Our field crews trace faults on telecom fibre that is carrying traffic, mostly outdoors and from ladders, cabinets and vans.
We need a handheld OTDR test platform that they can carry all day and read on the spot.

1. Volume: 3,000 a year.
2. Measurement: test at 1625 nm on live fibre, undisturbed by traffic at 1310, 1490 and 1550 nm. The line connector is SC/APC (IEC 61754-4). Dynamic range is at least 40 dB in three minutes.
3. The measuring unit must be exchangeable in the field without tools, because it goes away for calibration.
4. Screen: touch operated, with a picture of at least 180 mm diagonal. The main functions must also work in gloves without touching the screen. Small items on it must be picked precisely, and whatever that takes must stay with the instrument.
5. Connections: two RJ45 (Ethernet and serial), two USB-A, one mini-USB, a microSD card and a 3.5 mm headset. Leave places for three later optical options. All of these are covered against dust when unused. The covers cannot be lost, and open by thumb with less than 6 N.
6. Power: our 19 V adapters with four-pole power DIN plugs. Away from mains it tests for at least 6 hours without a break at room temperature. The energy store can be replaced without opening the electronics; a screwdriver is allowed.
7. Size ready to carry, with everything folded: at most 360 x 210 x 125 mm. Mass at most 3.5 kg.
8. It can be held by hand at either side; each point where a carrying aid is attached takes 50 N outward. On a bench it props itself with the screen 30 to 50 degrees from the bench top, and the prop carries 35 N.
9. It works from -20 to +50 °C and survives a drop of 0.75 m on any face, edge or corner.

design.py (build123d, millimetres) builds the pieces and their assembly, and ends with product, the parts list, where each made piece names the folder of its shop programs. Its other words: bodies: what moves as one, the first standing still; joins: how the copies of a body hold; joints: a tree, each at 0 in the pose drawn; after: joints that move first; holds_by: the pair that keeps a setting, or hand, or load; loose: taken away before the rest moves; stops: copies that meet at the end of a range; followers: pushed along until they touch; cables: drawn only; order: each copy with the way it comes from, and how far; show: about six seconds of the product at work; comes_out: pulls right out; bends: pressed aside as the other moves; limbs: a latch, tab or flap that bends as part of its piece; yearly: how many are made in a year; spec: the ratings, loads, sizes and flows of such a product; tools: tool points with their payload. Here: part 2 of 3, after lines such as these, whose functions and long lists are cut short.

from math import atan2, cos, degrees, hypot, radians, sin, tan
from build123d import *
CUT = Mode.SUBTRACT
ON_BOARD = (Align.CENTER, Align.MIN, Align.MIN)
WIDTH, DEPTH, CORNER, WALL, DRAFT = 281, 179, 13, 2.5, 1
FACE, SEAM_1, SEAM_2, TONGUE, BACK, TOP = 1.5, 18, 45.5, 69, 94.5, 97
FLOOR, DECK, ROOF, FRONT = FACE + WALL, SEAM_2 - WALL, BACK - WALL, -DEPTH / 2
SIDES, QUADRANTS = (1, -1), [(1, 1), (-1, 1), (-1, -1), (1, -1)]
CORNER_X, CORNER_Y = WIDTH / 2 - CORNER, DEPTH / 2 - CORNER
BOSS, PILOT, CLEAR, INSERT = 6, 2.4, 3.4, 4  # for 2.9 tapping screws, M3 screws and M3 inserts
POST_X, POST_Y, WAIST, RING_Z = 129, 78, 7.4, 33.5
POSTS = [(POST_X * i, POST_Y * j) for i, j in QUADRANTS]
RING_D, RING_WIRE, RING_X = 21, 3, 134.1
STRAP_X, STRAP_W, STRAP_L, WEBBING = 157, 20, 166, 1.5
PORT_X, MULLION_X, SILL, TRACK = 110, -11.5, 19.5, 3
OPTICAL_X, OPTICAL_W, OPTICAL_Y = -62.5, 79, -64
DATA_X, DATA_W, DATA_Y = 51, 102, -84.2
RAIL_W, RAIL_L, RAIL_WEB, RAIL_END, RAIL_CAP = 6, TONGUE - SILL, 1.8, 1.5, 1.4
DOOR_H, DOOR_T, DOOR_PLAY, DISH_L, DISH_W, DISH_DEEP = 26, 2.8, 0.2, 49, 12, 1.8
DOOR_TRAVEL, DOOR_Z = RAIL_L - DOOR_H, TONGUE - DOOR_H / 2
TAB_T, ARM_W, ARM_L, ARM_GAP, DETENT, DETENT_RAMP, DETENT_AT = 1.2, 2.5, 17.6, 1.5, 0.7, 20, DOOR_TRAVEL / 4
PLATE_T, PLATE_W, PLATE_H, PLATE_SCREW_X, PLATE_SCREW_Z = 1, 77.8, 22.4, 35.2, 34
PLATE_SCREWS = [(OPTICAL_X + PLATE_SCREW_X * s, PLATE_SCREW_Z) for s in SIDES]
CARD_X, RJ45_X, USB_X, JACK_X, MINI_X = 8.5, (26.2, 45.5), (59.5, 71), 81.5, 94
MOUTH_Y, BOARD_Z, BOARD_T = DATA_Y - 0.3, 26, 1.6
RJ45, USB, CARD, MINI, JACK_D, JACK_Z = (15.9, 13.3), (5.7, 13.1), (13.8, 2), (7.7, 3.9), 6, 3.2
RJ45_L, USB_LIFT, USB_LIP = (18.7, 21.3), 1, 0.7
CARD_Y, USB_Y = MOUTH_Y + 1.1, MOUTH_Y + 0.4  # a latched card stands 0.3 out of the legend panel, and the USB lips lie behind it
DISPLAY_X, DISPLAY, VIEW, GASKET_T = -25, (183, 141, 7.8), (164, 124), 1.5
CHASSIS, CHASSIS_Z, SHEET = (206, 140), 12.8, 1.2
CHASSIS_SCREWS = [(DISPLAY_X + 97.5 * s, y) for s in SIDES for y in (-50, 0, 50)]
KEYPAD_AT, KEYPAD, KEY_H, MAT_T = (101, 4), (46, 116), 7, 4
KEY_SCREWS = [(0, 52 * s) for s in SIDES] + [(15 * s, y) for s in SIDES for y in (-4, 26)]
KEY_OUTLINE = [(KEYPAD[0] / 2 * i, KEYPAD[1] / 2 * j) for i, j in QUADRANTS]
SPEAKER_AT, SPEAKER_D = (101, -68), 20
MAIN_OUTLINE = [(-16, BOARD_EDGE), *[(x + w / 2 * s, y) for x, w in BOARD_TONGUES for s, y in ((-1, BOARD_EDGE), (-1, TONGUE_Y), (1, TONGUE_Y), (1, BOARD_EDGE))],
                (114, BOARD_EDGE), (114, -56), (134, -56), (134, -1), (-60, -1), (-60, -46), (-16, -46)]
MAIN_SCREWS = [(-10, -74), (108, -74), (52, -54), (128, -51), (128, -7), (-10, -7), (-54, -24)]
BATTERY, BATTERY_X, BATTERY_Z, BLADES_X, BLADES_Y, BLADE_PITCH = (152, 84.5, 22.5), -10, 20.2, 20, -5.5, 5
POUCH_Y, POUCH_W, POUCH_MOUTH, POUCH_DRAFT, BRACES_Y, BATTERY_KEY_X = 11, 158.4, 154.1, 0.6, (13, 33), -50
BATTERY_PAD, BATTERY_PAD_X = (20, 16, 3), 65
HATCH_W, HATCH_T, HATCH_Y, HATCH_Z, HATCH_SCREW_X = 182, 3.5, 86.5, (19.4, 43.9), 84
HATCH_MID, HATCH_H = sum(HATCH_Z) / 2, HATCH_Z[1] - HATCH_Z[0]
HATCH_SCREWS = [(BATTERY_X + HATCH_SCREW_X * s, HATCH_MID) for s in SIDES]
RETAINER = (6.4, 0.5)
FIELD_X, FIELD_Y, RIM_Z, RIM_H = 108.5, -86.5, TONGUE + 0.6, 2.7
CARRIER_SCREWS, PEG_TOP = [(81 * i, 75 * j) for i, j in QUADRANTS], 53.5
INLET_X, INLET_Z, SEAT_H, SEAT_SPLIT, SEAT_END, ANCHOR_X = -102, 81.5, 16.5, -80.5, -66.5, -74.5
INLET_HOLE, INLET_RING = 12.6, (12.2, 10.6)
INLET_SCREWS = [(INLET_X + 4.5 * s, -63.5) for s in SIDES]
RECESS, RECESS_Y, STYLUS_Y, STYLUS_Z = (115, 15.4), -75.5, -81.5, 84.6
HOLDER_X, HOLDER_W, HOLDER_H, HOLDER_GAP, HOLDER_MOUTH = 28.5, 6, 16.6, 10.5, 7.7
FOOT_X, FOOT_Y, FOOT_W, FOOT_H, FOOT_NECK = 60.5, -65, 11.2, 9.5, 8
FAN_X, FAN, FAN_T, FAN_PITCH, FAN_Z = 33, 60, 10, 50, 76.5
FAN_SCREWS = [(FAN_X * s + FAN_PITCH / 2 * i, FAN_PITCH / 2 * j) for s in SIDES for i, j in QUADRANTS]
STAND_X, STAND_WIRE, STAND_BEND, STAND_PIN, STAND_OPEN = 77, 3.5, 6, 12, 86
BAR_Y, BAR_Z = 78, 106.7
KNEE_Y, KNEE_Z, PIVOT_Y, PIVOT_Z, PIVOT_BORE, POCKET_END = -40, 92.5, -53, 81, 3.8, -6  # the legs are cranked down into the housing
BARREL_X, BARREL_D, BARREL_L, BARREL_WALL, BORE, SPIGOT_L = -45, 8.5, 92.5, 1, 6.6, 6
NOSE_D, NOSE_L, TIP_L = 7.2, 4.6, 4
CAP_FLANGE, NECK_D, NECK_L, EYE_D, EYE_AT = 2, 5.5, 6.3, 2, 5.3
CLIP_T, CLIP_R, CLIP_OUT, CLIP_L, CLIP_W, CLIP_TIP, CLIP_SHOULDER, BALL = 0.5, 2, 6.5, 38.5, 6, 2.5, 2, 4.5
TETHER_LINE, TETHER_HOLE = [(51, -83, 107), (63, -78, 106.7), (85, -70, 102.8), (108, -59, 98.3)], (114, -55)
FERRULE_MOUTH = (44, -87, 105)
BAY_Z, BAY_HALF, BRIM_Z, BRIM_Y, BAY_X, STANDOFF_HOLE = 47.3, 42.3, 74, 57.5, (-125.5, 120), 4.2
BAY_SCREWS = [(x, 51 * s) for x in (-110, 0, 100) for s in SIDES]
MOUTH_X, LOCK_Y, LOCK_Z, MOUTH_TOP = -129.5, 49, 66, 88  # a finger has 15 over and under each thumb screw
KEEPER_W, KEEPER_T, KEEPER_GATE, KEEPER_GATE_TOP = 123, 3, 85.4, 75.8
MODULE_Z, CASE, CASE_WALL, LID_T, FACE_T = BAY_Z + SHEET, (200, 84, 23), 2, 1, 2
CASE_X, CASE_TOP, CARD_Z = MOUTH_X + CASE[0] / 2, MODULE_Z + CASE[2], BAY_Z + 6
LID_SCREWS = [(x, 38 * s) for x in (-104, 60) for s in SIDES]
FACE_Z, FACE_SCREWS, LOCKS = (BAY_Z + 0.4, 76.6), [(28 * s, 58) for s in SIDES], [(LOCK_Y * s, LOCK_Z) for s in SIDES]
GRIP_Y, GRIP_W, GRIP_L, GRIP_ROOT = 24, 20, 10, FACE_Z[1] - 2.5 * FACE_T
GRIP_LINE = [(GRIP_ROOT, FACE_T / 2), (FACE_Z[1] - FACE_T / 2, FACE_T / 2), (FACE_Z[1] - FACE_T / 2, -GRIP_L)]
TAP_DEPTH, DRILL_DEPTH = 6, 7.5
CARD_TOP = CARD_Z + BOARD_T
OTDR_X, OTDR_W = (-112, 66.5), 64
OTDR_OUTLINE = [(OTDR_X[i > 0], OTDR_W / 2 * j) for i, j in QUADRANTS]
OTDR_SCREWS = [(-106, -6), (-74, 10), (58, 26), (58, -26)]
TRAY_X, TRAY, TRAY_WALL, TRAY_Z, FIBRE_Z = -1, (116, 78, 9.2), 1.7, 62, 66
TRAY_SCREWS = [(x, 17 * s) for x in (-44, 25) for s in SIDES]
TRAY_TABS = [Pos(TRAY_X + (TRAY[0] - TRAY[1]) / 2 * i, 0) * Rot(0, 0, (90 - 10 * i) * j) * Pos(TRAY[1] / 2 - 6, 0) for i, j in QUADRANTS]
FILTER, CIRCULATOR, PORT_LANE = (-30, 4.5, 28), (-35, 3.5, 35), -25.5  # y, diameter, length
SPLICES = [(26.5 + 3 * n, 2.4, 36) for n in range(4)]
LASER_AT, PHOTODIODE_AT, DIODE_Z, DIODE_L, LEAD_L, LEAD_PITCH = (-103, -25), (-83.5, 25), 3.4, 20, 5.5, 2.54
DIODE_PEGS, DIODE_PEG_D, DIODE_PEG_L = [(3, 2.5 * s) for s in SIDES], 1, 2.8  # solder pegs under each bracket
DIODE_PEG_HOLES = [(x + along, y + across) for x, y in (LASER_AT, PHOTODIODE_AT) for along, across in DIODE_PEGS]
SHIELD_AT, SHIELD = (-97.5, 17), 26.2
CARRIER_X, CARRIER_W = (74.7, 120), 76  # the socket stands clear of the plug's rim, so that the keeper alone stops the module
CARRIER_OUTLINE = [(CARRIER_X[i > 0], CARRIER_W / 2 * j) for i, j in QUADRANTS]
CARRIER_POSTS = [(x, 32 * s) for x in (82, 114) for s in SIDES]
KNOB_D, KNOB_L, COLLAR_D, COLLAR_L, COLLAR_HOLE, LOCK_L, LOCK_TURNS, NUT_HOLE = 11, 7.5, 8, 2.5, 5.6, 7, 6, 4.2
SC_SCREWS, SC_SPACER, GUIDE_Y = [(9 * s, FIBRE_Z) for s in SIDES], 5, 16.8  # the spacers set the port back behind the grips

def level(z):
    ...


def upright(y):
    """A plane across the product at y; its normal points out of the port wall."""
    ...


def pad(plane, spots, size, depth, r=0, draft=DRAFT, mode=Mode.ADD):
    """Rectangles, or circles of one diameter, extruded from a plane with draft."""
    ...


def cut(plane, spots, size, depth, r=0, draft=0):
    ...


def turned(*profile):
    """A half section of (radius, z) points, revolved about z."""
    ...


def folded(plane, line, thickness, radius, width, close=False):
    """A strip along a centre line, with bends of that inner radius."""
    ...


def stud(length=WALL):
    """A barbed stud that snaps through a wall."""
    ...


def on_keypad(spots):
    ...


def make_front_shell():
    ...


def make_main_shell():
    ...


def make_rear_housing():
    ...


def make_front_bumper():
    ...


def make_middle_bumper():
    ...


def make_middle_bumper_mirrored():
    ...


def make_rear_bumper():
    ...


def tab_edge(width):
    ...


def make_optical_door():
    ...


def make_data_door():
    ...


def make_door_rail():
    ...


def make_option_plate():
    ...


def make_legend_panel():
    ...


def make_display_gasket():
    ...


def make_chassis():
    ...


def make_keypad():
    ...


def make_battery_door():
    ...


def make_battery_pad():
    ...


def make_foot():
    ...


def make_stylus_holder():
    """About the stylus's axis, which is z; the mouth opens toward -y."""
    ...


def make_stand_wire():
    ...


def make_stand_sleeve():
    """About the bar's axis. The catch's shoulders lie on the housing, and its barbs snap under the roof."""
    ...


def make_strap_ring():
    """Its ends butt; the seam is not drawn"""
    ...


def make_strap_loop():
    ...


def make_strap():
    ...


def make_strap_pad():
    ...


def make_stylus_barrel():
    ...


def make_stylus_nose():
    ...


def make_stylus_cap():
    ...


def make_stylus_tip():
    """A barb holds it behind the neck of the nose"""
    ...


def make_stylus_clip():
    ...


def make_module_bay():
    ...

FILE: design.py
def make_latch_keeper():
    """The gate through which the module slides, with the nuts for its thumb screws; it stands in grooves of deck and roof."""
    top = ROOF - 0.5
    with BuildPart() as keeper:
        pad(level(0), [(0, (SEAM_2 + top) / 2)], (KEEPER_W, top - SEAM_2), KEEPER_T, 1, 0)
        cut(level(0), [(0, SEAM_2)], (KEEPER_GATE, 2 * (KEEPER_GATE_TOP - SEAM_2)), KEEPER_T, 2)
        cut(level(0), LOCKS, NUT_HOLE, KEEPER_T)
    return keeper.part

def case_room():
    with BuildPart() as room:
        pad(level(CASE_TOP), [(CASE_X, 0)], (CASE[0] - 2 * CASE_WALL, CASE[1] - 2 * CASE_WALL), CASE_WALL - CASE[2], 3, 2)
        fillet(room.edges().group_by(Axis.Z)[0], 1.5)
    return room.part


def case_casting():
    floor, ends = MODULE_Z + CASE_WALL, (Plane.YZ.offset(MOUTH_X), Plane.YZ.offset(MOUTH_X + CASE[0]))
    with BuildPart() as case:
        pad(level(CASE_TOP), [(CASE_X - 3, 0)], (CASE[0] + 6, CASE[1]), -CASE[2], 4)
        fillet(case.edges().group_by(Axis.Z)[0], 2)
        cut(ends[0], [(0, LOCK_Z)], (100, 40), -10)
        add(case_room(), mode=CUT)
        for s in SIDES:
            pad(level(floor - 1), [(x, y - s * 0.4) for x, y in LID_SCREWS if y * s > 0], (8, 7), CASE_TOP - floor + 1, 2.5, 1.5)
        pad(level(floor - 1), [(MOUTH_X + 5.5, y) for y, _ in FACE_SCREWS], (10, 7.2), FACE_SCREWS[0][1] + 4 - floor, 1.5, 2)
        pad(level(floor), OTDR_SCREWS + TRAY_SCREWS, 7, CARD_Z - floor, draft=5)
        # Windows for the adapter and the plug
        cut(ends[0], [(0, FIBRE_Z + 2)], (26, 16), 3, 1.5)
        cut(ends[1], [(0, CARD_TOP + 4.3)], (39.4, 10), -3, 1)
    return case.part


def make_module_case():
    with BuildPart() as case:
        add(case_casting())
        # M3 tapped holes
        for plane, spots, way in ((level(CASE_TOP), LID_SCREWS, -1), (Plane.YZ.offset(MOUTH_X), FACE_SCREWS, 1)):
            cut(plane, spots, 3, TAP_DEPTH * way)
            cut(plane, spots, 2.5, DRILL_DEPTH * way)
        cut(level(CARD_Z), OTDR_SCREWS + TRAY_SCREWS, 3, MODULE_Z - CARD_Z)
    return case.part


def make_module_lid():
    with BuildPart() as lid:
        pad(level(0), [(CASE_X + 0.1, 0)], (CASE[0] - 0.2, CASE[1]), LID_T, 3, 0)
        cut(level(0), LID_SCREWS, CLEAR, LID_T)
    return lid.part


def face_blank():
    """The flat of the face plate, notched where the grips are folded from it."""
    with BuildPart() as face:
        pad(level(0), [(0, sum(FACE_Z) / 2)], (2 * BRIM_Y - 0.6, FACE_Z[1] - FACE_Z[0]), FACE_T, 1.5, 0)
        cut(level(0), [(GRIP_Y * s, GRIP_ROOT + 5) for s in SIDES], (GRIP_W + 2 * FACE_T, 10), FACE_T)
        cut(level(0), FACE_SCREWS, CLEAR, FACE_T)
        cut(level(0), [(0, FIBRE_Z)], (13.2, 9.6), FACE_T)  # SC adapter, IEC 61754-4
    return face.part

def make_module_face():
    with BuildPart() as face:
        add(face_blank())
        for s in SIDES:
            add(folded(Plane.YZ.offset(GRIP_Y * s), GRIP_LINE, FACE_T, FACE_T, GRIP_W))
        cut(level(0), LOCKS, COLLAR_HOLE, FACE_T)
        cut(level(0), SC_SCREWS, 2, FACE_T)  # M2
    return face.part


def tab_windows(mode=CUT):
    """The mould reaches the underside of the tray's tabs through its floor."""
    pad(level(TRAY_Z), TRAY_TABS, (10, 7), TRAY[2] - 1.2, draft=3, mode=mode)


def make_fibre_tray():
    """Spare turns of fibre spring out against its round ends, under the tabs; the lid shuts it."""
    floor, inner = TRAY_Z + 1.5, TRAY[1] / 2 - TRAY_WALL
    with BuildPart() as tray:
        with BuildSketch(level(TRAY_Z)), Locations((TRAY_X, 0)):
            SlotOverall(*TRAY[:2])
        extrude(amount=TRAY[2], taper=DRAFT)
        with BuildSketch(level(floor)), Locations((TRAY_X, 0)):
            SlotOverall(TRAY[0] - 2 * TRAY_WALL, 2 * inner)
        extrude(amount=TRAY[2], taper=-DRAFT, mode=CUT)
        tab_windows()
        pad(level(TRAY_Z + TRAY[2] - 1.2), [at * Pos(1, 0) for at in TRAY_TABS], (9, 5), 1.2)
        # Ways in: a notch for the laser's and the port's fibres
        cut(level(TRAY_Z), [(TRAY_X - TRAY[0] / 2, -4.5)], (21, 17), TRAY[2], 1.5, -DRAFT)
        cut(level(TRAY_Z), [(TRAY_X - 37, PHOTODIODE_AT[1] + 0.5)], (15, 4), floor - TRAY_Z, 1.5)
        # Cradles for filter, circulator and splices
        for y, width in ((inner - 6, 13), (4.5 - inner, 10)):
            pad(level(floor), [(TRAY_X + 12 * s, y) for s in SIDES], (1.2, width), FIBRE_Z - 0.6 - floor)
        for y, d, length in (FILTER, CIRCULATOR, *SPLICES):
            cut(Plane.YZ.offset(TRAY_X - length / 2), [(y, FIBRE_Z)], d + 0.1, length)
        pad(level(TRAY_Z), TRAY_SCREWS, 9, CARD_TOP - TRAY_Z)
        cut(level(floor), TRAY_SCREWS, 6.4, CARD_TOP + 2 - floor, draft=DRAFT)
        cut(level(CARD_TOP), TRAY_SCREWS, CLEAR, 2)
    return tray.part


def circuit_board(outline, *holes, corner=2):
    """A bare board with holes for screws and for the connectors' pegs, as (diameter, places)."""
    with BuildPart() as board:
        with BuildSketch() as sketch:
            Polygon(*outline, align=None)
            fillet(sketch.vertices(), corner)
        extrude(amount=BOARD_T, dir=(0, 0, 1))
        for d, spots in holes:
            cut(level(0), spots, d, BOARD_T)
    return board.part


def make_main_board():
    pegs = [(x + 5.7 * s, MOUTH_Y + back) for x, back in zip(RJ45_X, (8.15, 11)) for s in SIDES]
    legs = [(x + 7.75 * s, MOUTH_Y + back) for x, back in zip(RJ45_X, (5.1, 14)) for s in SIDES] + [(x + 2.7 * s, USB_Y + back) for x in USB_X for back in (11.7, 18.7) for s in SIDES]
    legs += [(JACK_X, MOUTH_Y + 9.6 + 3.5 * s) for s in SIDES] + [(BLADES_X + BLADE_PITCH * i, BLADES_Y) for i in range(-2, 3)]
    return circuit_board(MAIN_OUTLINE, (3.2, MAIN_SCREWS + pegs), (1.6, legs), corner=1)


def make_key_board():
    return circuit_board(KEY_OUTLINE, (2.7, KEY_SCREWS))


def make_carrier_board():
    return circuit_board(CARRIER_OUTLINE, (3.2, CARRIER_POSTS), (2.8, [(CARRIER_X[0] + 2.7, 16.5 * s) for s in SIDES]))


def make_otdr_board():
    return circuit_board(OTDR_OUTLINE, (3.2, OTDR_SCREWS + TRAY_SCREWS), (2.8, [(OTDR_X[1] - 2.8, 16.5 * s) for s in SIDES]), (DIODE_PEG_D + 0.2, DIODE_PEG_HOLES))


# Bought parts


def make_screw(d, length, head, high, point=0.4):
    """A pan head screw with a cross recess."""
    with BuildPart() as screw:
        add(turned((0, -length), (d / 2 - min(point, d / 2 - 0.3), -length), (d / 2, point - length), (d / 2, 0), (head / 2, 0), (head / 2, high), (0, high)))
        fillet(screw.edges().group_by(Axis.Z)[-1], high / 2)
        for size in ((head / 1.8, d / 4), (d / 4, head / 1.8)):
            cut(level(high), [(0, 0)], size, -high / 2)
    return screw.part


def make_bush(thread, *steps):
    """An insert, standoff or washer: steps of (diameter, from z, to z)."""
    with BuildPart() as bush:
        for d, z0, z1 in steps:
            pad(level(z0), [(0, 0)], d, z1 - z0, draft=0)
        Cylinder(thread / 2, 20, mode=CUT)
    return bush.part


def make_thumb_screw():
    """M3, with a fluted and slotted knob; z = 0 is the front of the plate that it is captive in."""
    with BuildPart() as screw:
        add(turned((0, -LOCK_L), (1.1, -LOCK_L), (1.5, 0.4 - LOCK_L), (1.5, COLLAR_L), (KNOB_D / 2, COLLAR_L), (KNOB_D / 2, COLLAR_L + KNOB_L), (0, COLLAR_L + KNOB_L)))
        cut(level(COLLAR_L), PolarLocations(KNOB_D / 2, 12).locations, (1, 1), KNOB_L)
        cut(level(COLLAR_L + KNOB_L), [(0, 0)], (1.2, KNOB_D - 3), -1.5)
    return screw.part


def make_block(size, r=1):
    with BuildPart() as block:
        pad(level(0), [(0, 0)], size[:2], size[2], r, 0)
    return block.part


def make_rod(d, length):
    with BuildPart() as rod:
        Cylinder(d / 2, length, rotation=(0, 90, 0))
    return rod.part


def make_speaker():
    return turned((0, 1), (8.5, 1), (8.5, 0), (SPEAKER_D / 2, 0), (SPEAKER_D / 2, 3), (6, 5), (0, 5))


def make_rj45_jack(length):
    """IEC 60603-7, latch down; the shield covers its front, sides and top."""
    with BuildPart() as jack:
        with Locations((0, 0.25, 0)):
            Box(RJ45[0] - 0.5, length - 0.5, RJ45[1] - 0.25, align=ON_BOARD)
        cut(upright(0), [(0, 8)], (11.9, 6.8), -11.4)
        cut(upright(0), [(0, 3.9)], (6.3, 1.4), -11.4)
        cut(upright(0), [(0, 2.3)], (4.06, 1.8), -11.4)
        cut(upright(2.65), [(0, 2.3)], (6.3, 1.8), -8.75)
        cut(upright(0), [(1.02 * (i - 3.5), 11.7) for i in range(8)], (0.5, 0.6), -11.4)
        cut(upright(0), [(5.6 * s, 2.3) for s in SIDES], (3, 2), -2)
    return jack.part


def make_rj45_contacts():
    """Eight springs at a pitch of 1.02; their tails are left out"""
    with BuildPart() as contacts:
        pad(upright(1), [(1.02 * (i - 3.5), 11.45) for i in range(8)], (0.46, 1.1), -10, draft=0)
        pad(upright(10.4), [(0, 11.2)], (8, 0.4), -1, draft=0)
    return contacts.part


def make_rj45_shield(length, lamps):
    with BuildPart() as shield:
        Box(RJ45[0], length, RJ45[1], align=ON_BOARD)
        with Locations((0, 0.25, 0)):
            Box(RJ45[0] - 0.5, length - 0.5, RJ45[1] - 0.25, align=ON_BOARD, mode=CUT)
        cut(upright(0), [(0, 7.8)], (12.3, 7.6), -0.25)
        cut(upright(0), [(0, 2.6)], (7, 3), -0.25)
        if lamps:
            cut(upright(0), [(5.6 * s, 2.3) for s in SIDES], (3, 2), -0.25)
    return shield.part


def make_usb_socket():
    """USB 2.0 A, upright, with flared lips."""
    with BuildPart() as socket:
        pad(upright(0), [(0, USB_LIFT + USB[1] / 2)], (USB[0] + 2 * USB_LIP, USB[1] + 2 * USB_LIP), -USB_LIP, draft=40)
        with Locations((0, 0, USB_LIFT)):
            Box(USB[0], 14, USB[1], align=ON_BOARD)
        with Locations((0, 9, 0)):
            Box(USB[0], 10.3, USB_LIFT + USB[1], align=ON_BOARD)
        cut(upright(0), [(0, USB_LIFT + USB[1] / 2)], (5.12, 12.5), -8.7)
    return socket.part


def make_mini_socket():
    """USB 2.0 mini-B."""
    with BuildPart() as socket:
        with BuildSketch(upright(0)):
            Polygon((-3.1, 0), (3.1, 0), (3.85, 1.8), (3.85, MINI[1]), (-3.85, MINI[1]), (-3.85, 1.8), align=None)
        extrude(amount=9.25, dir=(0, 1, 0))
        with BuildSketch(upright(0)):
            Polygon((-2.8, 0.4), (2.8, 0.4), (3.45, 1.9), (3.45, 3.5), (-3.45, 3.5), (-3.45, 1.9), align=None)
            with Locations((0, 2.3)):
                Rectangle(4.6, 1, mode=CUT)
        extrude(amount=6, dir=(0, 1, 0), mode=CUT)
    return socket.part


def make_card_socket():
    """For a microSD card, 11 x 15 x 1."""
    with BuildPart() as socket:
        Box(CARD[0], 15.95, CARD[1], align=ON_BOARD)
        cut(upright(0), [(0, CARD[1] / 2)], (11.4, 1.2), -14.2)
    return socket.part


def make_headset_jack():
    """3.5 mm."""
    with BuildPart() as jack:
        with Locations((0, 2.9, 0)):
            Box(6, 14.3, JACK_Z + 2.5, align=ON_BOARD)
        pad(upright(2.9), [(0, JACK_Z)], JACK_D, 2.9, draft=0)
        cut(upright(0), [(0, JACK_Z)], 3.6, -14.5)
    return jack.part


def make_power_inlet():
    """Four-pole power DIN socket."""
    with BuildPart() as inlet:
        pad(upright(3), [(0, 0)], (15, 15), -14, 1, 0)
        pad(level(ROOF - 8 - INLET_Z), [(0, 22)], (15, 10), -2, draft=0)
        cut(level(ROOF - 8 - INLET_Z), [(x - INLET_X, y - FIELD_Y) for x, y in INLET_SCREWS], 3.2, -2)
        cut(upright(3), [(0, 0)], INLET_RING[1], -6)
        with BuildSketch(upright(0.6)):  # the insulator, with its three keyways
            Circle(4.3)
            with PolarLocations(4.3, 2, 90):
                Rectangle(1.6, 2, mode=CUT)
            with Locations((4.3, 0)):
                Rectangle(2.6, 3, mode=CUT)
            with GridLocations(3, 3.4, 2, 2):
                Circle(1, mode=CUT)
        extrude(amount=-8.4)
    return inlet.part


def make_battery():
    """With funnels to its contacts, and a groove off its middle for the key."""
    slots = [(BLADES_X - BATTERY_X + BLADE_PITCH * i, BOARD_Z + 4 - BATTERY_Z) for i in range(-2, 3)]
    with BuildPart() as pack:
        pad(level(0), [(0, BATTERY[1] / 2)], BATTERY[:2], BATTERY[2], 2, 0)
        cut(upright(0), slots, (0.8, 7), -7)
        cut(upright(0), slots, (2.8, 9), -1.5, draft=30)
        cut(upright(0), [(BATTERY_KEY_X, BATTERY[2])], (4.4, 6.4), -BATTERY[1])
        pad(upright(BATTERY[1]), [(0, BATTERY[2] / 2)], (24, 16), -0.4, 2, 0)  # pull tab, folded flat
    return pack.part


def make_battery_contacts():
    with BuildPart() as contacts:
        pad(level(0), [(0, -4)], (28, 8), 8, draft=0)
        pad(upright(0), [(BLADE_PITCH * i, 4) for i in range(-2, 3)], (0.8, 5), -6, draft=0)
    return contacts.part


def make_fan():
    """Frame and rotor in one"""
    with BuildPart() as fan:
        pad(level(0), [(0, 0)], (FAN, FAN), FAN_T, 4, 0)
        cut(level(0), [(0, 0)], FAN - 3, FAN_T)
        pad(level(0), [(0, 0)], 22, FAN_T - 1, draft=0)
        for size in ((FAN - 1, 2), (2, FAN - 1)):
            pad(level(0), [(0, 0)], size, 1.5, draft=0)
        with Locations((0, 0, 5.5)), PolarLocations(18.5, 7):
            Box(17, 10, 0.8, rotation=(35, 0, 0))
        cut(level(0), [(FAN_PITCH / 2 * i, FAN_PITCH / 2 * j) for i, j in QUADRANTS], CLEAR, FAN_T)
    return fan.part


def make_module_plug():
    """DIN 41612 B/3, with a funnel mouth and holes for guide posts; about the board's edge."""
    with BuildPart() as plug:
        pad(Plane.YZ.offset(-5.3), [(0, 4.3)], (38.2, 8.6), 12.8, draft=0)
        cut(Plane.YZ.offset(0), [(0, 4.3)], (28.4, 6.2), 7.5)
        cut(Plane.YZ.offset(7.5), [(0, 4.3)], (30, 7.8), -1.6, draft=26)
        cut(Plane.YZ.offset(7.5), [(GUIDE_Y * s, 4.3) for s in SIDES], 2.8, -11.5)
    return plug.part


def make_module_socket():
    """DIN 41612 Q/3; about the board's edge."""
    with BuildPart() as socket:
        pad(Plane.YZ, [(0, 4.3)], (38.2, 8.6), 5.2, draft=0)
        pad(Plane.YZ, [(0, 4.3)], (28.2, 6), -7.4, draft=0)
    return socket.part


def make_diode():
    """A coaxial laser or photodiode in its pegged bracket, with its two leads and the boot of its pigtail."""
    with BuildPart() as diode:
        pad(level(0), [(3, 0)], (6, 8), 2 * DIODE_Z, draft=0)
        pad(level(0), DIODE_PEGS, DIODE_PEG_D, -DIODE_PEG_L, draft=0)
        with Locations(Location((6, 0, DIODE_Z), (0, 90, 0))):
            add(turned((0, 0), (2.8, 0), (2.8, 6), (2, 6), (0.8, DIODE_L - 6), (0, DIODE_L - 6)))
        for s in SIDES:
            add(folded(upright(LEAD_PITCH / 2 * s), [(0, DIODE_Z), (-LEAD_L, DIODE_Z), (-LEAD_L, 0)], 0.4, 0.8, 0.4))
    return diode.part


def make_shield():
    """Notched for the photodiode's leads, which come down to the board inside it."""
    with BuildPart() as can:
        pad(level(0), [(0, 0)], (SHIELD, SHIELD), 5, draft=0)
        cut(level(0), [(0, 0)], (SHIELD - 0.6, SHIELD - 0.6), 4.7)
        cut(level(0), [(SHIELD / 2, PHOTODIODE_AT[1] - SHIELD_AT[1])], (1, 5), 4.4)
    return can.part


def make_sc_adapter():
    """SC/APC, IEC 61754-4, with a split sleeve for 2.5 ferrules; its flange lies on z = 0."""
    with BuildPart() as adapter:
        pad(level(-12.2), [(0, 0)], (12.8, 9.3), 27.4, draft=0)
        pad(level(0), [(0, 0)], (22, 9.3), 3, 1, 0)
        for z, depth in ((-12.2, 12), (15.2, -12)):
            cut(level(z), [(0, 0)], (9.1, 7.5), depth)
        cut(level(-1), [(0, 0)], 2.5, 5)
        cut(level(0), [(y, 0) for y, _ in SC_SCREWS], 2.3, 3)
    return adapter.part


def make_sc_plug():
    with BuildPart() as plug:
        pad(level(3.2), [(0, 0)], (9.1, 7.5), 20, draft=0)
        add(turned((0, 1.5), (1.25, 1.5), (1.25, 3.2), (3, 23.2), (1, 38), (0, 38)))
    return plug.part


def make_dust_cap():
    with BuildPart() as cap:
        pad(level(-12.2), [(0, 0)], (9.2, 7.6), 6, draft=0)
        pad(level(-12.2), [(0, 0)], (11, 9), -3, 1, 0)
    return cap.part


def make_tether():
    """A close-coiled cord with a barbed plug at its end; the coil is drawn as ribs"""
    path, turns = Spline(*TETHER_LINE, (*TETHER_HOLE, BACK + 0.8), tangents=(Vector(TETHER_LINE[0]) - FERRULE_MOUTH, (0, 0, -1))), 46
    stations = [(0.92 * (k + f) / turns, r) for k in range(turns) for f, r in ((0, 1.5), (0.3, 2), (0.7, 2))] + [(0.92 + k / 50, 1) for k in range(5)]
    with BuildPart() as tether:
        add(Solid.make_loft([Wire.make_circle(r, Plane(path @ t, x_dir=(path % t).cross(Vector(-1, 2, 0)), z_dir=path % t)) for t, r in stations], ruled=True))
        with Locations(Location((*TETHER_HOLE, BACK), (180, 0, 0))):
            add(stud())
        pad(level(BACK), [TETHER_HOLE], 5.5, 0.9, draft=0)
    return tether.part


def make_ferrule():
    with BuildPart() as ferrule:
        step = (Vector(TETHER_LINE[0]) - FERRULE_MOUTH).length / 3
        with Locations(*[(0, 0, step * k) for k in range(3)]):
            add(turned((1, 0), (2, 0), (2.3, 0.4), (2.3, step - 0.4), (2, step), (1, step)))
    return ferrule.part


if __name__ == "__main__":
    FACING_FRONT, FACING_BACK, FACING_LEFT, FACING_DOWN, ALONG_X = Rot(90, 0, 0), Rot(-90, 0, 0), Rot(0, -90, 0), Rot(180, 0, 0), Rot(0, 90, 0)
    at_corners = [Pos(CORNER_X * i, CORNER_Y * j) * Rot(0, 0, 90 * n) for n, (i, j) in enumerate(QUADRANTS)]
    wells = ((OPTICAL_X, OPTICAL_W), (DATA_X, DATA_W))
    stylus = Pos(BARREL_X, STYLUS_Y, STYLUS_Z) * ALONG_X
    adapter = Plane.YZ.offset(MOUTH_X + SC_SPACER).location * Pos(0, FIBRE_Z)
    locks = [Pos(MOUTH_X - FACE_T, y, z) * FACING_LEFT for y, z in LOCKS]
    door_y = FRONT + TRACK - DOOR_PLAY
    front_bumper, rear_bumper, middle_bumper, mirrored_bumper = make_front_bumper(), make_rear_bumper(), make_middle_bumper(), make_middle_bumper_mirrored()
    rail, ring, loop, strap, strap_pad, foot, holder = make_door_rail(), make_strap_ring(), make_strap_loop(), make_strap(), make_strap_pad(), make_foot(), make_stylus_holder()
    tapping, fan_screw, key_screw = make_screw(2.9, 9.5, 5.5, 2.4, 2.3), make_screw(2.9, 16, 5.5, 2.4, 2.3), make_screw(2.2, 6.5, 4.2, 1.8, 1.8)
    m3_long, m3_mid, m3_short, m2 = make_screw(3, 10, 5.6, 2.4), make_screw(3, 8, 5.6, 2.4), make_screw(3, 6, 5.6, 2.4), make_screw(2, 10, 4, 1.6)
    insert, standoff = make_bush(3, (INSERT, -6, 0)), make_bush(3, (STANDOFF_HOLE, 0, 6))
    usb, tongue, lamp = make_usb_socket(), make_block((1.84, 8.4, 11.1), 0), make_block((3, 2, 2), 0)
    fan, thumb_screw, splice, battery_pad, diode, contacts = make_fan(), make_thumb_screw(), make_rod(*SPLICES[0][1:]), make_battery_pad(), make_diode(), make_rj45_contacts()
    guide = turned((0, 0), (1.25, 0), (1.25, 9.5), (0.3, 11.2), (0, 11.2))
    collar, nut = make_bush(3.1, (COLLAR_HOLE + 0.1, 0.1 - FACE_T, 0), (COLLAR_D, 0, COLLAR_L)), make_bush(3, (NUT_HOLE, -0.9, 0), (6.3, 0, 1.5))  # the collar's knurl is left out
    retainer, spacer = make_bush(2.9, (RETAINER[0], 0, RETAINER[1])), make_bush(2.2, (4, 0, SC_SPACER))
    assembly = Compound(children=[
        Pos() * make_front_shell(),  # Front shell-1
        Pos() * make_main_shell(),  # Main shell-1
        Pos() * make_rear_housing(),  # Rear housing-1
        *[at * front_bumper for at in at_corners],  # Front bumper
        *[at * middle_bumper for at in at_corners[::2]],  # Middle bumper
        *[at * mirrored_bumper for at in at_corners[1::2]],  # Middle bumper mirrored
        *[at * rear_bumper for at in at_corners],  # Rear bumper
        *[Pos(x, y, RING_Z) * insert for x, y in POSTS],  # Insert
        *[Pos(x, y, PEG_TOP) * insert for x, y in CARRIER_SCREWS],  # Insert
        *[Pos(x, HATCH_Y, z) * FACING_BACK * insert for x, z in HATCH_SCREWS],  # Insert
        *[Pos(x, y, RING_Z + 4) * m3_long for x, y in POSTS],  # Shell screw

        *[Pos(x, y, PEG_TOP + WALL) * m3_long for x, y in CARRIER_SCREWS],  # Shell screw
        Pos(OPTICAL_X, door_y, DOOR_Z) * FACING_FRONT * make_optical_door(),  # Optical door-1
        Pos(DATA_X, door_y, DOOR_Z) * FACING_FRONT * make_data_door(),  # Data door-1
        *[Pos(x + s * w / 2, FRONT + TRACK, SILL + RAIL_L / 2) * Rot(90, 0, 90 - 90 * s) * rail for x, w in wells for s in SIDES],  # Door rail
        Pos(OPTICAL_X, OPTICAL_Y) * FACING_FRONT * make_option_plate(),  # Option plate-1
        *[Pos(x, OPTICAL_Y - PLATE_T, z) * FACING_FRONT * tapping for x, z in PLATE_SCREWS],  # Plate screw
        Pos(0, DATA_Y) * FACING_FRONT * make_legend_panel(),  # Legend panel-1
        Pos(DISPLAY_X, 0, FLOOR) * make_display_gasket(),  # Display gasket-1
        Pos(DISPLAY_X, 0, CHASSIS_Z - DISPLAY[2]) * make_block(DISPLAY),  # Display-1
        Pos() * make_chassis(),  # Chassis-1
        *[Pos(x, y, CHASSIS_Z + SHEET) * tapping for x, y in CHASSIS_SCREWS],  # Chassis screw
        Pos(*KEYPAD_AT, FLOOR) * make_keypad(),  # Keypad-1
        Pos(*KEYPAD_AT, FLOOR + MAT_T + BOARD_T) * Rot(0, 180, 0) * make_key_board(),  # Key board-1
        *[Pos(x, y, FLOOR + MAT_T + BOARD_T) * key_screw for x, y in on_keypad(KEY_SCREWS)],  # Key board screw
        Pos(*SPEAKER_AT, FLOOR) * make_speaker(),  # Loudspeaker-1
        Pos(0, 0, BOARD_Z - BOARD_T) * make_main_board(),  # Main board-1
        *[Pos(x, y, BOARD_Z - BOARD_T) * FACING_DOWN * tapping for x, y in MAIN_SCREWS],  # Main board screw
        Pos(CARD_X, CARD_Y, BOARD_Z) * make_card_socket(),  # Card socket-1
        Pos(RJ45_X[0], MOUTH_Y, BOARD_Z) * make_rj45_jack(RJ45_L[0]),  # Serial jack-1
        Pos(RJ45_X[1], MOUTH_Y, BOARD_Z) * make_rj45_jack(RJ45_L[1]),  # Ethernet jack-1
        Pos(RJ45_X[0], MOUTH_Y, BOARD_Z) * make_rj45_shield(RJ45_L[0], False),  # Serial jack shield-1
        Pos(RJ45_X[1], MOUTH_Y, BOARD_Z) * make_rj45_shield(RJ45_L[1], True),  # Ethernet jack shield-1
        Pos(RJ45_X[0], MOUTH_Y, BOARD_Z) * contacts,  # Serial jack contacts-1
        Pos(RJ45_X[1], MOUTH_Y, BOARD_Z) * contacts,  # Ethernet jack contacts-1
        Pos(RJ45_X[1] - 5.6, MOUTH_Y + 1, BOARD_Z + 1.3) * lamp,  # Link lamp-1
        Pos(RJ45_X[1] + 5.6, MOUTH_Y + 1, BOARD_Z + 1.3) * lamp,  # Traffic lamp-1
        *[Pos(x, USB_Y, BOARD_Z) * usb for x in USB_X],  # USB socket
        *[Pos(x - 1, USB_Y + 4.5, BOARD_Z + USB_LIFT + 1) * tongue for x in USB_X],  # USB tongue
        Pos(JACK_X, MOUTH_Y, BOARD_Z) * make_headset_jack(),  # Headset jack-1
        Pos(MINI_X, MOUTH_Y, BOARD_Z) * make_mini_socket(),  # Mini USB socket-1
        Pos(BLADES_X, -0.6, BOARD_Z) * make_battery_contacts(),  # Battery contacts-1
        Pos(BATTERY_X, 0, BATTERY_Z) * make_battery(),  # Battery-1
        Pos(BATTERY_X, HATCH_Y, HATCH_MID) * FACING_BACK * make_battery_door(),  # Battery door-1
        *[Pos(BATTERY_X + BATTERY_PAD_X * s, HATCH_Y, HATCH_MID) * FACING_FRONT * battery_pad for s in SIDES],  # Battery pad
        *[Pos(x, HATCH_Y + HATCH_T, z) * FACING_BACK * m3_long for x, z in HATCH_SCREWS],  # Door screw
        *[Pos(x, HATCH_Y + 0.2, z) * FACING_BACK * retainer for x, z in HATCH_SCREWS],  # Screw retainer
        *[Pos(RING_X * i, POST_Y * j, RING_Z) * ring for i, j in QUADRANTS],  # Strap ring
        *[Pos(0, POST_Y * j, RING_Z) * Rot(0, 0, 90 - 90 * i) * loop for i, j in QUADRANTS],  # Strap loop
        *[Pos(STRAP_X * s, 0, RING_Z) * Rot(0, 90 * s, 0) * strap for s in SIDES],  # Strap
        *[Rot(0, 0, 90 - 90 * s) * strap_pad for s in SIDES],  # Strap pad
        Pos(INLET_X, FIELD_Y, INLET_Z) * make_power_inlet(),  # Power inlet-1
        Pos(INLET_X, FIELD_Y, INLET_Z) * FACING_BACK * make_bush(INLET_RING[1], (INLET_RING[0], 0, 3)),  # Inlet shield-1
        *[Pos(x, y, ROOF - 10) * FACING_DOWN * tapping for x, y in INLET_SCREWS],  # Inlet screw
        *[Pos(FOOT_X * s, FOOT_Y, BACK) * foot for s in SIDES],  # Foot
        *[Pos(HOLDER_X * s, STYLUS_Y, STYLUS_Z) * ALONG_X * holder for s in SIDES],  # Stylus holder
        stylus * make_stylus_barrel(),  # Stylus barrel-1
        stylus * make_stylus_nose(),  # Stylus nose-1
        stylus * Pos(0, 0, -NOSE_L) * make_stylus_tip(),  # Stylus tip-1
        stylus * Pos(0, 0, BARREL_L) * make_stylus_clip(),  # Stylus clip-1
        stylus * Pos(0, -CLIP_OUT, BARREL_L - CLIP_L - BALL / 2) * Sphere(BALL / 2),  # Clip ball-1
        stylus * Pos(0, 0, BARREL_L + CLIP_T) * make_stylus_cap(),  # Stylus cap-1
        Pos() * make_tether(),  # Tether-1
        Plane(FERRULE_MOUTH, z_dir=Vector(TETHER_LINE[0]) - FERRULE_MOUTH).location * make_ferrule(),  # Tether ferrule-1
        Pos() * make_stand_wire(),  # Stand wire-1
        Pos(0, BAR_Y, BAR_Z) * make_stand_sleeve(),  # Stand sleeve-1
        *[Pos(FAN_X * s, 0, FAN_Z) * fan for s in SIDES],  # Fan
        *[Pos(x, y, FAN_Z) * FACING_DOWN * fan_screw for x, y in FAN_SCREWS],  # Fan screw
        Pos() * make_module_bay(),  # Module bay-1
        *[Pos(x, y, BRIM_Z) * FACING_DOWN * tapping for x, y in BAY_SCREWS],  # Bay screw
        Plane.YZ.offset(MOUTH_X).location * make_latch_keeper(),  # Latch keeper-1
        *[Pos(MOUTH_X + KEEPER_T, y, z) * ALONG_X * nut for y, z in LOCKS],  # Keeper nut
        *[Pos(x, y, BAY_Z) * standoff for x, y in CARRIER_POSTS],  # Standoff
        Pos(0, 0, CARD_Z) * make_carrier_board(),  # Carrier board-1
        *[Pos(x, y, CARD_TOP) * m3_short for x, y in CARRIER_POSTS],  # Carrier board screw
        Pos(CARRIER_X[0], 0, CARD_TOP) * make_module_socket(),  # Module socket-1
        *[Pos(CARRIER_X[0], GUIDE_Y * s, CARD_TOP + 4.3) * FACING_LEFT * guide for s in SIDES],  # Guide pin
        Pos() * make_module_case(),  # Module case-1
        Pos(0, 0, CASE_TOP) * make_module_lid(),  # Module lid-1
        Plane.YZ.offset(MOUTH_X - FACE_T).location * make_module_face(),  # Module face-1
        *[at * collar for at in locks],  # Screw collar
        *[at * thumb_screw for at in locks],  # Thumb screw
        *[Pos(x, y, CARD_TOP) * m3_short for x, y in OTDR_SCREWS],  # Module screw
        *[Pos(MOUTH_X - FACE_T, y, z) * FACING_LEFT * m3_short for y, z in FACE_SCREWS],  # Module screw
        *[Pos(x, y, CASE_TOP + LID_T) * m3_short for x, y in LID_SCREWS],  # Module screw
        Pos(0, 0, CARD_Z) * make_otdr_board(),  # OTDR board-1
        Pos(OTDR_X[1], 0, CARD_TOP) * make_module_plug(),  # Module plug-1
        Pos(*LASER_AT, CARD_TOP) * diode,  # Laser-1
        Pos(*PHOTODIODE_AT, CARD_TOP) * diode,
        Pos(*SHIELD_AT, CARD_TOP) * make_shield(),  # Receiver shield-1
        Pos() * make_fibre_tray(),  # Fibre tray-1
        *[Pos(x, y, CARD_TOP + 2) * m3_mid for x, y in TRAY_SCREWS],  # Tray screw
        Pos(TRAY_X, FILTER[0], FIBRE_Z) * make_rod(*FILTER[1:]),  # Filter-1
        Pos(TRAY_X, CIRCULATOR[0], FIBRE_Z) * make_rod(*CIRCULATOR[1:]),  # Circulator-1
        *[Pos(TRAY_X, y, FIBRE_Z) * splice for y, *_ in SPLICES],  # Splice
        adapter * make_sc_adapter(),  # SC adapter-1
        adapter * make_sc_plug(),  # SC plug-1
        adapter * make_dust_cap(),  # Dust cap-1
        *[Pos(MOUTH_X, y, z) * ALONG_X * spacer for y, z in SC_SCREWS],  # Adapter spacer
        *[Pos(MOUTH_X + SC_SPACER + 3, y, z) * ALONG_X * m2 for y, z in SC_SCREWS],  # Adapter screw
    ])


VIOLET, GREY, UP, DOWN, OUT = "#5a4f9e plastic", "#a9ad9f rubber", [0, 0, 1], [0, 0, -1], [0, -1, 0]
LEFT, RIGHT, REAR, RIBBON, FAN_LEADS = [-1, 0, 0], [1, 0, 0], [0, 1, 0], ("red", "black", "grey", "grey"), ("red", "black", "yellow")


def made(name, material, finish, **more):
    return {name: {"folder": name.lower().replace(" ", "_"), "material": material, "finish": finish, **more}}


def bought(name, what, finish=None, material=None, grams=None, **more):
    return {name: {"bought": what, **({"finish": finish, "material": material, "grams": grams} if finish else {}), **more}}


def copies(name, last, first=1):
    return [f"{name}-{n}" for n in range(first, last + 1)]


def put(names, way=None, travel=30, **more):
    return {"put": names.split(", ") if isinstance(names, str) else names, **({"from": way, "travel": travel} if way else {}), **more}


def group(name, *steps):
    return {"group": name, "steps": list(steps)}


def cable(d, finish, body, *through):
    return {"d": d, "finish": finish, "through": [[body, list(at), list(way)] for at, way in through]}


def leads(d, apart, *through, colours=("red", "black")):
    """Wires side by side."""
    return [cable(d, f"{colour} plastic", "frame", *[(Vector(at) + Vector(apart) * (2 * n + 1 - len(colours)), way) for at, way in through]) for n, colour in enumerate(colours)]


def fibre(*through):
    return cable(0.9, "yellow plastic", "module", *[(at if len(at) == 3 else (*at, FIBRE_Z), way) for at, way in through])


def end(optic, s):
    return TRAY_X + optic[2] / 2 * s, optic[0]


def half_turn(start, finish, s):
    """A fibre's way round the tray's end on side s, from one lane to another."""
    r, x = (start[1] - finish[1]) / 2, end(SPLICES[0], s)[0] + s
    arc = [((x + abs(r) * sin(a) * s, start[1] - r + r * cos(a)), [abs(r) * cos(a) * s, -r * sin(a), 0]) for a in map(radians, range(0, 181, 45))]
    return [(start, [s, 0, 0]), *arc, (finish, [-s, 0, 0])]


DOORS = [("optical door", "Optical door-1", OPTICAL_X, OPTICAL_W, 1), ("data door", "Data door-1", DATA_X, DATA_W, 3)]  # body, copy, place, width, first rail
SOCKETS = ["Card socket-1", "Serial jack-1", "Ethernet jack-1", "USB socket-1", "USB socket-2", "Headset jack-1", "Mini USB socket-1", "Battery contacts-1"]
OPTICS = ["Filter-1", "Circulator-1", *copies("Splice", 4)]
ON_OTDR_BOARD = ["Module plug-1", "Laser-1", "Photodiode-1", "Receiver shield-1"]
STYLUS = ["Stylus barrel-1", "Stylus nose-1", "Stylus tip-1", "Stylus clip-1", "Clip ball-1", "Stylus cap-1"]
RJ45_NAME, MAGJACK, USB_NAME, TETHER_NAME = "shielded RJ45 jack", "RJ45 jack with magnetics and two LEDs", "upright USB-A socket", "coiled stylus tether with crimped ferrule"
SOCKET_NAME, INLET_NAME = "DIN 41612 Q/3 socket, 20 contacts, with guide pins", "four-pole power DIN socket 19 V 7.5 A"
THUMB_NAME, PIGTAIL = "captive thumb screw M3 with knurled press-in collar", "G.657.A2 fibre"
BOARD_BACK, UNDONE = BOARD_Z - BOARD_T - 2, 360 * LOCK_TURNS
EYE = (BARREL_X + BARREL_L + CLIP_T + EYE_AT, STYLUS_Y - NECK_D / 2, STYLUS_Z)

product = {
    "name": "Handheld OTDR test platform",
    "yearly": 3000,
    "pieces": {
        **made("Front shell", "PC-ABS V0", VIOLET), **made("Main shell", "PC-ABS V0", VIOLET), **made("Rear housing", "PC-ABS V0", VIOLET),
        **made("Optical door", "PC-ABS V0", VIOLET), **made("Data door", "PC-ABS V0", VIOLET), **made("Door rail", "PC-ABS V0", VIOLET),
        **made("Battery door", "PC-ABS V0", VIOLET), **made("Fibre tray", "ABS", "white plastic"),
        **made("Front bumper", "TPE", GREY), **made("Middle bumper", "TPE", GREY), **made("Middle bumper mirrored", "TPE", GREY), **made("Rear bumper", "TPE", GREY),
        **made("Foot", "TPE", GREY), **made("Stylus holder", "TPE", GREY), **made("Stand sleeve", "TPE", "black rubber"),
        **made("Keypad", "silicone", GREY), **made("Stylus tip", "silicone", "black rubber"),
        **made("Display gasket", "foam", "black foam"), **made("Battery pad", "foam", "black foam"), **made("Legend panel", "PC", "#4338a8 plastic"),
        **made("Strap", "fabric", "black fabric"), **made("Strap loop", "fabric", "black fabric"), **made("Strap pad", "fabric", "black fabric"),
        **made("Option plate", "aluminium 5052-H32", "#14161f paint"), **made("Chassis", "aluminium 5052-H32", "aluminium"), **made("Module bay", "aluminium 5052-H32", "aluminium"),
        **made("Module lid", "aluminium 5052-H32", "aluminium"), **made("Module face", "aluminium 5052-H32", "aluminium"), **made("Module case", "aluminium A380", "aluminium"),
        **made("Stand wire", "stainless spring steel 301", "stainless steel", flexible=True), **made("Strap ring", "stainless spring steel 301", "stainless steel"),
        **made("Stylus barrel", "aluminium 6063-T6", "black paint"), **made("Stylus nose", "brass C360", "chrome"), **made("Stylus cap", "brass C360", "chrome"),
        **made("Stylus clip", "stainless spring steel 301", "chrome"), **made("Latch keeper", "aluminium 6061-T6", "aluminium"),
        **made("Main board", "FR4", "green plastic"), **made("Key board", "FR4", "green plastic"), **made("Carrier board", "FR4", "green plastic"), **made("OTDR board", "FR4", "green plastic"),
        **{name: {"bought": "TAPPING 2.9x9.5"} for name in ("Plate screw", "Chassis screw", "Main board screw", "Inlet screw", "Bay screw")},
        **{name: {"bought": "ISO7045 M3x6"} for name in ("Carrier board screw", "Module screw")},
        **bought("Shell screw", "ISO7045 M3x10"), **bought("Door screw", "ISO7045 M3x10"), **bought("Tray screw", "ISO7045 M3x8"), **bought("Adapter screw", "ISO7045 M2x10"),
        **bought("Fan screw", "TAPPING 2.9x16"), **bought("Key board screw", "TAPPING 2.2x6.5"), **bought("Clip ball", f"weldable stainless ball {BALL}", "chrome", "stainless steel 304", 0.4),
        **bought("Insert", "INSERT M3x6"), **bought("Standoff", "STANDOFF M3x6"), **bought("Keeper nut", "CLINCH M3"),
        **bought("Screw retainer", "push-on nylon retaining washer for M3", "white plastic", "PA6", 0.02, flexible=True),
        **bought("Adapter spacer", f"spacer 2.2 x 4 x {SC_SPACER}", "nickel", "brass C360", 0.4),
        **bought("Display", "8 inch TFT display 800 x 600 with touch panel and LED backlight, 5 V 3 W", "#10141c plastic", "glass", 330),
        **bought("Loudspeaker", "loudspeaker 20 mm 8 ohm 0.5 W", "black plastic", "ABS", 3),
        **bought("Battery", "smart lithium-ion battery pack of eight cells, 14.4 V 6.8 Ah 98 Wh, with protection and thermistor", "black plastic", "PC-ABS V0", 430),
        **bought("Battery contacts", "five-blade battery connector 7 A", "black plastic", "PBT-GF30 V0", 3),
        **bought("Card socket", "microSD socket", "nickel", "stainless steel 304", 1, inside="black plastic"),

        **bought("Serial jack", RJ45_NAME, "black plastic", "PBT-GF30 V0", 3), **bought("Serial jack shield", RJ45_NAME, "nickel", "brass C260", 2),
        **bought("Ethernet jack", MAGJACK, "black plastic", "PBT-GF30 V0", 5), **bought("Ethernet jack shield", MAGJACK, "nickel", "brass C260", 2),
        **bought("Serial jack contacts", RJ45_NAME, "gold", "phosphor bronze", 0.3), **bought("Ethernet jack contacts", MAGJACK, "gold", "phosphor bronze", 0.3),
        **bought("Link lamp", MAGJACK, "#35c24a plastic", "PC", 0.1), **bought("Traffic lamp", MAGJACK, "#e8e2c8 plastic", "PC", 0.1),
        **bought("USB socket", USB_NAME, "nickel", "brass C260", 2), **bought("USB tongue", USB_NAME, "white plastic", "PBT-GF30 V0", 0.3),
        **bought("Headset jack", "3.5 mm headset jack", "black plastic", "PBT-GF30 V0", 1),
        **bought("Mini USB socket", "mini-B USB socket", "nickel", "brass C260", 1, inside="black plastic"),
        **bought("Power inlet", INLET_NAME, "#23262e plastic", "PBT-GF30 V0", 5), **bought("Inlet shield", INLET_NAME, "nickel", "brass C260", 0.7),
        **bought("Fan", "fan 60 x 10 12 V 0.6 W 12 CFM 22 Pa, with tacho lead", "black plastic", "PBT-GF30 V0", 27),
        **bought("Module socket", SOCKET_NAME, "grey plastic", "PBT-GF30 V0", 5), **bought("Guide pin", SOCKET_NAME, "nickel", "brass C360", 0.4),
        **bought("Module plug", "DIN 41612 B/3 plug, 20 contacts, with long ground pins and a short sense pin", "grey plastic", "PBT-GF30 V0", 5),
        **bought("Laser", f"pulse laser diode 1625 nm, 400 mW in pulses of 1.5 A, insulated in a bracket with two solder pegs, on {PIGTAIL}", "gold", "brass C360", 4),
        **bought("Photodiode", f"InGaAs avalanche photodiode 45 V, insulated in a bracket with two solder pegs, on {PIGTAIL}", "gold", "brass C360", 4),
        **bought("Receiver shield", "board shield can 26 x 26 x 5, with a lead notch", "nickel", "nickel silver", 3),
        **bought("Filter", f"in-line 1625 nm filter, on {PIGTAIL}", "stainless steel", "stainless steel 304", 2),
        **bought("Circulator", f"three-port circulator 1625 nm, on {PIGTAIL}", "stainless steel", "stainless steel 304", 1),
        **bought("Splice", "fusion splice in a crimped protector", "aluminium", "aluminium 1050-H14", 0.2),
        **bought("SC adapter", "SC/APC flange adapter with zirconia sleeve", "#2f9e44 plastic", "PBT-GF30", 3),
        **bought("SC plug", f"SC/APC plug, on {PIGTAIL}", "#2f9e44 plastic", "PBT-GF30", 2),
        **bought("Thumb screw", THUMB_NAME, "stainless steel", "stainless steel 303", 5, threads=[{"male": True, "d": 3, "pitch": 0.5, "from": [0, 0, -FACE_T], "to": [0, 0, -LOCK_L]}]),
        **bought("Screw collar", THUMB_NAME, "stainless steel", "stainless steel 303", 1),
        **bought("Dust cap", "SC dust cap", "black rubber", "TPE", 0.5),
        **bought("Tether", TETHER_NAME, "black plastic", "TPU", 1), **bought("Tether ferrule", TETHER_NAME, "nickel", "brass C260", 0.5),
    },
    # Rings and straps hang loose, the keys give 0.5, and the battery slides out behind its door; here they belong to the frame
    "bodies": {
        "frame": ["Front shell-1"],
        **{body: [door] for body, door, *_ in DOORS},
        "stand": ["Stand wire-1", "Stand sleeve-1"],
        "stylus": STYLUS,
        "module": ["Module case-1", "Module lid-1", "Module face-1", "OTDR board-1", "Fibre tray-1", "SC adapter-1", "SC plug-1", "Dust cap-1", *ON_OTDR_BOARD, *OPTICS,
                   *copies("Module screw", 10), *copies("Tray screw", 4), *copies("Adapter screw", 2), *copies("Adapter spacer", 2), *copies("Screw collar", 2)],
        **{f"thumb screw {n}": [f"Thumb screw-{n}"] for n in (1, 2)},
    },
    "joins": [
        *[[f"Insert-{n}", "Front shell-1" if n < 5 else "Main shell-1", "press"] for n in range(1, 11)],  # knurled, and set hot
        *[[copy, "Front shell-1", "snap"] for copy in copies("Front bumper", 4)],
        *[[copy, "Rear housing-1", "snap"] for copy in copies("Rear bumper", 4) + copies("Foot", 2) + copies("Stylus holder", 2)],
        *[[copy, "Main shell-1", "glue"] for copy in copies("Door rail", 4)],
        ["Legend panel-1", "Main shell-1", "glue"], ["Display gasket-1", "Front shell-1", "glue"], ["Loudspeaker-1", "Front shell-1", "glue"],
        *[[copy, "Battery door-1", "glue"] for copy in copies("Battery pad", 2)],
        *[[copy, "Module bay-1", "press"] for copy in copies("Standoff", 4)],
        *[[copy, "Main board-1", "solder"] for copy in SOCKETS],
        *[[copy, "OTDR board-1", "solder"] for copy in ON_OTDR_BOARD],
        ["Module socket-1", "Carrier board-1", "solder"],
        *[[copy, "Fibre tray-1", "glue"] for copy in OPTICS],
        *[[f"{piece}-{n}", seat, "press"] for n in (1, 2) for piece, seat in (("Screw collar", "Module face-1"), ("Keeper nut", "Latch keeper-1"), ("Screw retainer", f"Door screw-{n}"))],
        ["SC plug-1", "SC adapter-1", "press"],  # it latches in hooks inside the adapter
        ["Dust cap-1", "SC adapter-1", "press"],
        *[[f"Strap loop-{n}", f"Strap ring-{n}", "linked"] for n in range(1, 5)],
        *[[f"Strap loop-{n}", f"Strap-{side}", "sew"] for n, side in enumerate((1, 2, 2, 1), 1)],
        *[[f"Strap pad-{n}", f"Strap-{n}", "sew"] for n in (1, 2)],
        ["Stand sleeve-1", "Stand wire-1", "overmould"], ["Tether-1", "Rear housing-1", "snap"],
        ["Stylus nose-1", "Stylus barrel-1", "press"], ["Stylus cap-1", "Stylus barrel-1", "press"], ["Stylus tip-1", "Stylus nose-1", "snap"],
        ["Stylus clip-1", "Stylus cap-1", "glue"], ["Clip ball-1", "Stylus clip-1", "weld"],
    ],
    "joints": [
        *[{"name": body, "type": "slide", "on": "frame", "moves": body, "at": [x, FRONT, DOOR_Z], "axis": DOWN, "range": [0, DOOR_TRAVEL], "holds_by": [f"{body} detent 1", f"Door rail-{n}"]}
          for body, door, x, _, n in DOORS],
        # The catch holds the stand folded; open, the weight of the unit holds it on its stops
        {"name": "stand", "type": "hinge", "on": "frame", "moves": "stand", "at": [0, PIVOT_Y, PIVOT_Z], "axis": RIGHT, "range": [0, STAND_OPEN], "holds_by": ["Stand sleeve-1", "Rear housing-1"]},
        {"name": "stylus", "type": "slide", "on": "frame", "moves": "stylus", "at": [0, STYLUS_Y, STYLUS_Z], "axis": OUT, "range": [0, 20], "loose": True, "holds_by": ["Stylus barrel-1", "Stylus holder-1"]},
        {"name": "module", "type": "slide", "on": "frame", "moves": "module", "at": [MOUTH_X, 0, LOCK_Z], "axis": LEFT, "range": [0, CASE[0] + 10], "comes_out": True,
         "after": {"thumb screw 1": UNDONE, "thumb screw 2": UNDONE}},
        *[{"name": f"thumb screw {n}", "type": "screw", "on": "module", "moves": f"thumb screw {n}", "at": [MOUTH_X, y, z], "axis": LEFT, "pitch": 0.5, "range": [0, UNDONE], "comes_out": True}
          for n, (y, z) in enumerate(LOCKS, 1)],
    ],
    "limbs": [{"name": f"{body} detent {k + 1}", "of": door, "box": [[s * (tab_edge(w) - 0.7) - 2.1, 0.6 - ARM_L / 2, -0.1], [s * (tab_edge(w) - 0.7) + 2.1, ARM_L / 2 + 0.3, TAB_T + 0.1]],
               "at": [x + s * (tab_edge(w) - ARM_W / 2), FRONT + DOOR_T - TAB_T / 2, DOOR_Z + 0.6 - ARM_L / 2], "axis": [0, -s, 0], "range": [0, 3.8]} for body, door, x, w, _ in DOORS for k, s in enumerate(SIDES)],
    "followers": [{"joint": f"{body} detent {k + 1}", "between": [f"{body} detent {k + 1}", f"Door rail-{n + k}"], "toward": -1} for body, _, _, _, n in DOORS for k in (0, 1)],
    "stops": [*[{"joint": body, "at": at, "between": [door, stop]} for body, door, _, _, n in DOORS for at, stop in ((0, f"Door rail-{n + 1}"), (DOOR_TRAVEL, "Main shell-1"))],
              {"joint": "stand", "at": 0, "between": ["Stand sleeve-1", "Rear housing-1"]}, {"joint": "stand", "at": STAND_OPEN, "between": ["Stand wire-1", "Rear housing-1"]},
              {"joint": "module", "at": 0, "between": ["Module face-1", "Latch keeper-1"]}],
    "bends": [[holder, "Stylus barrel-1"] for holder in copies("Stylus holder", 2)],
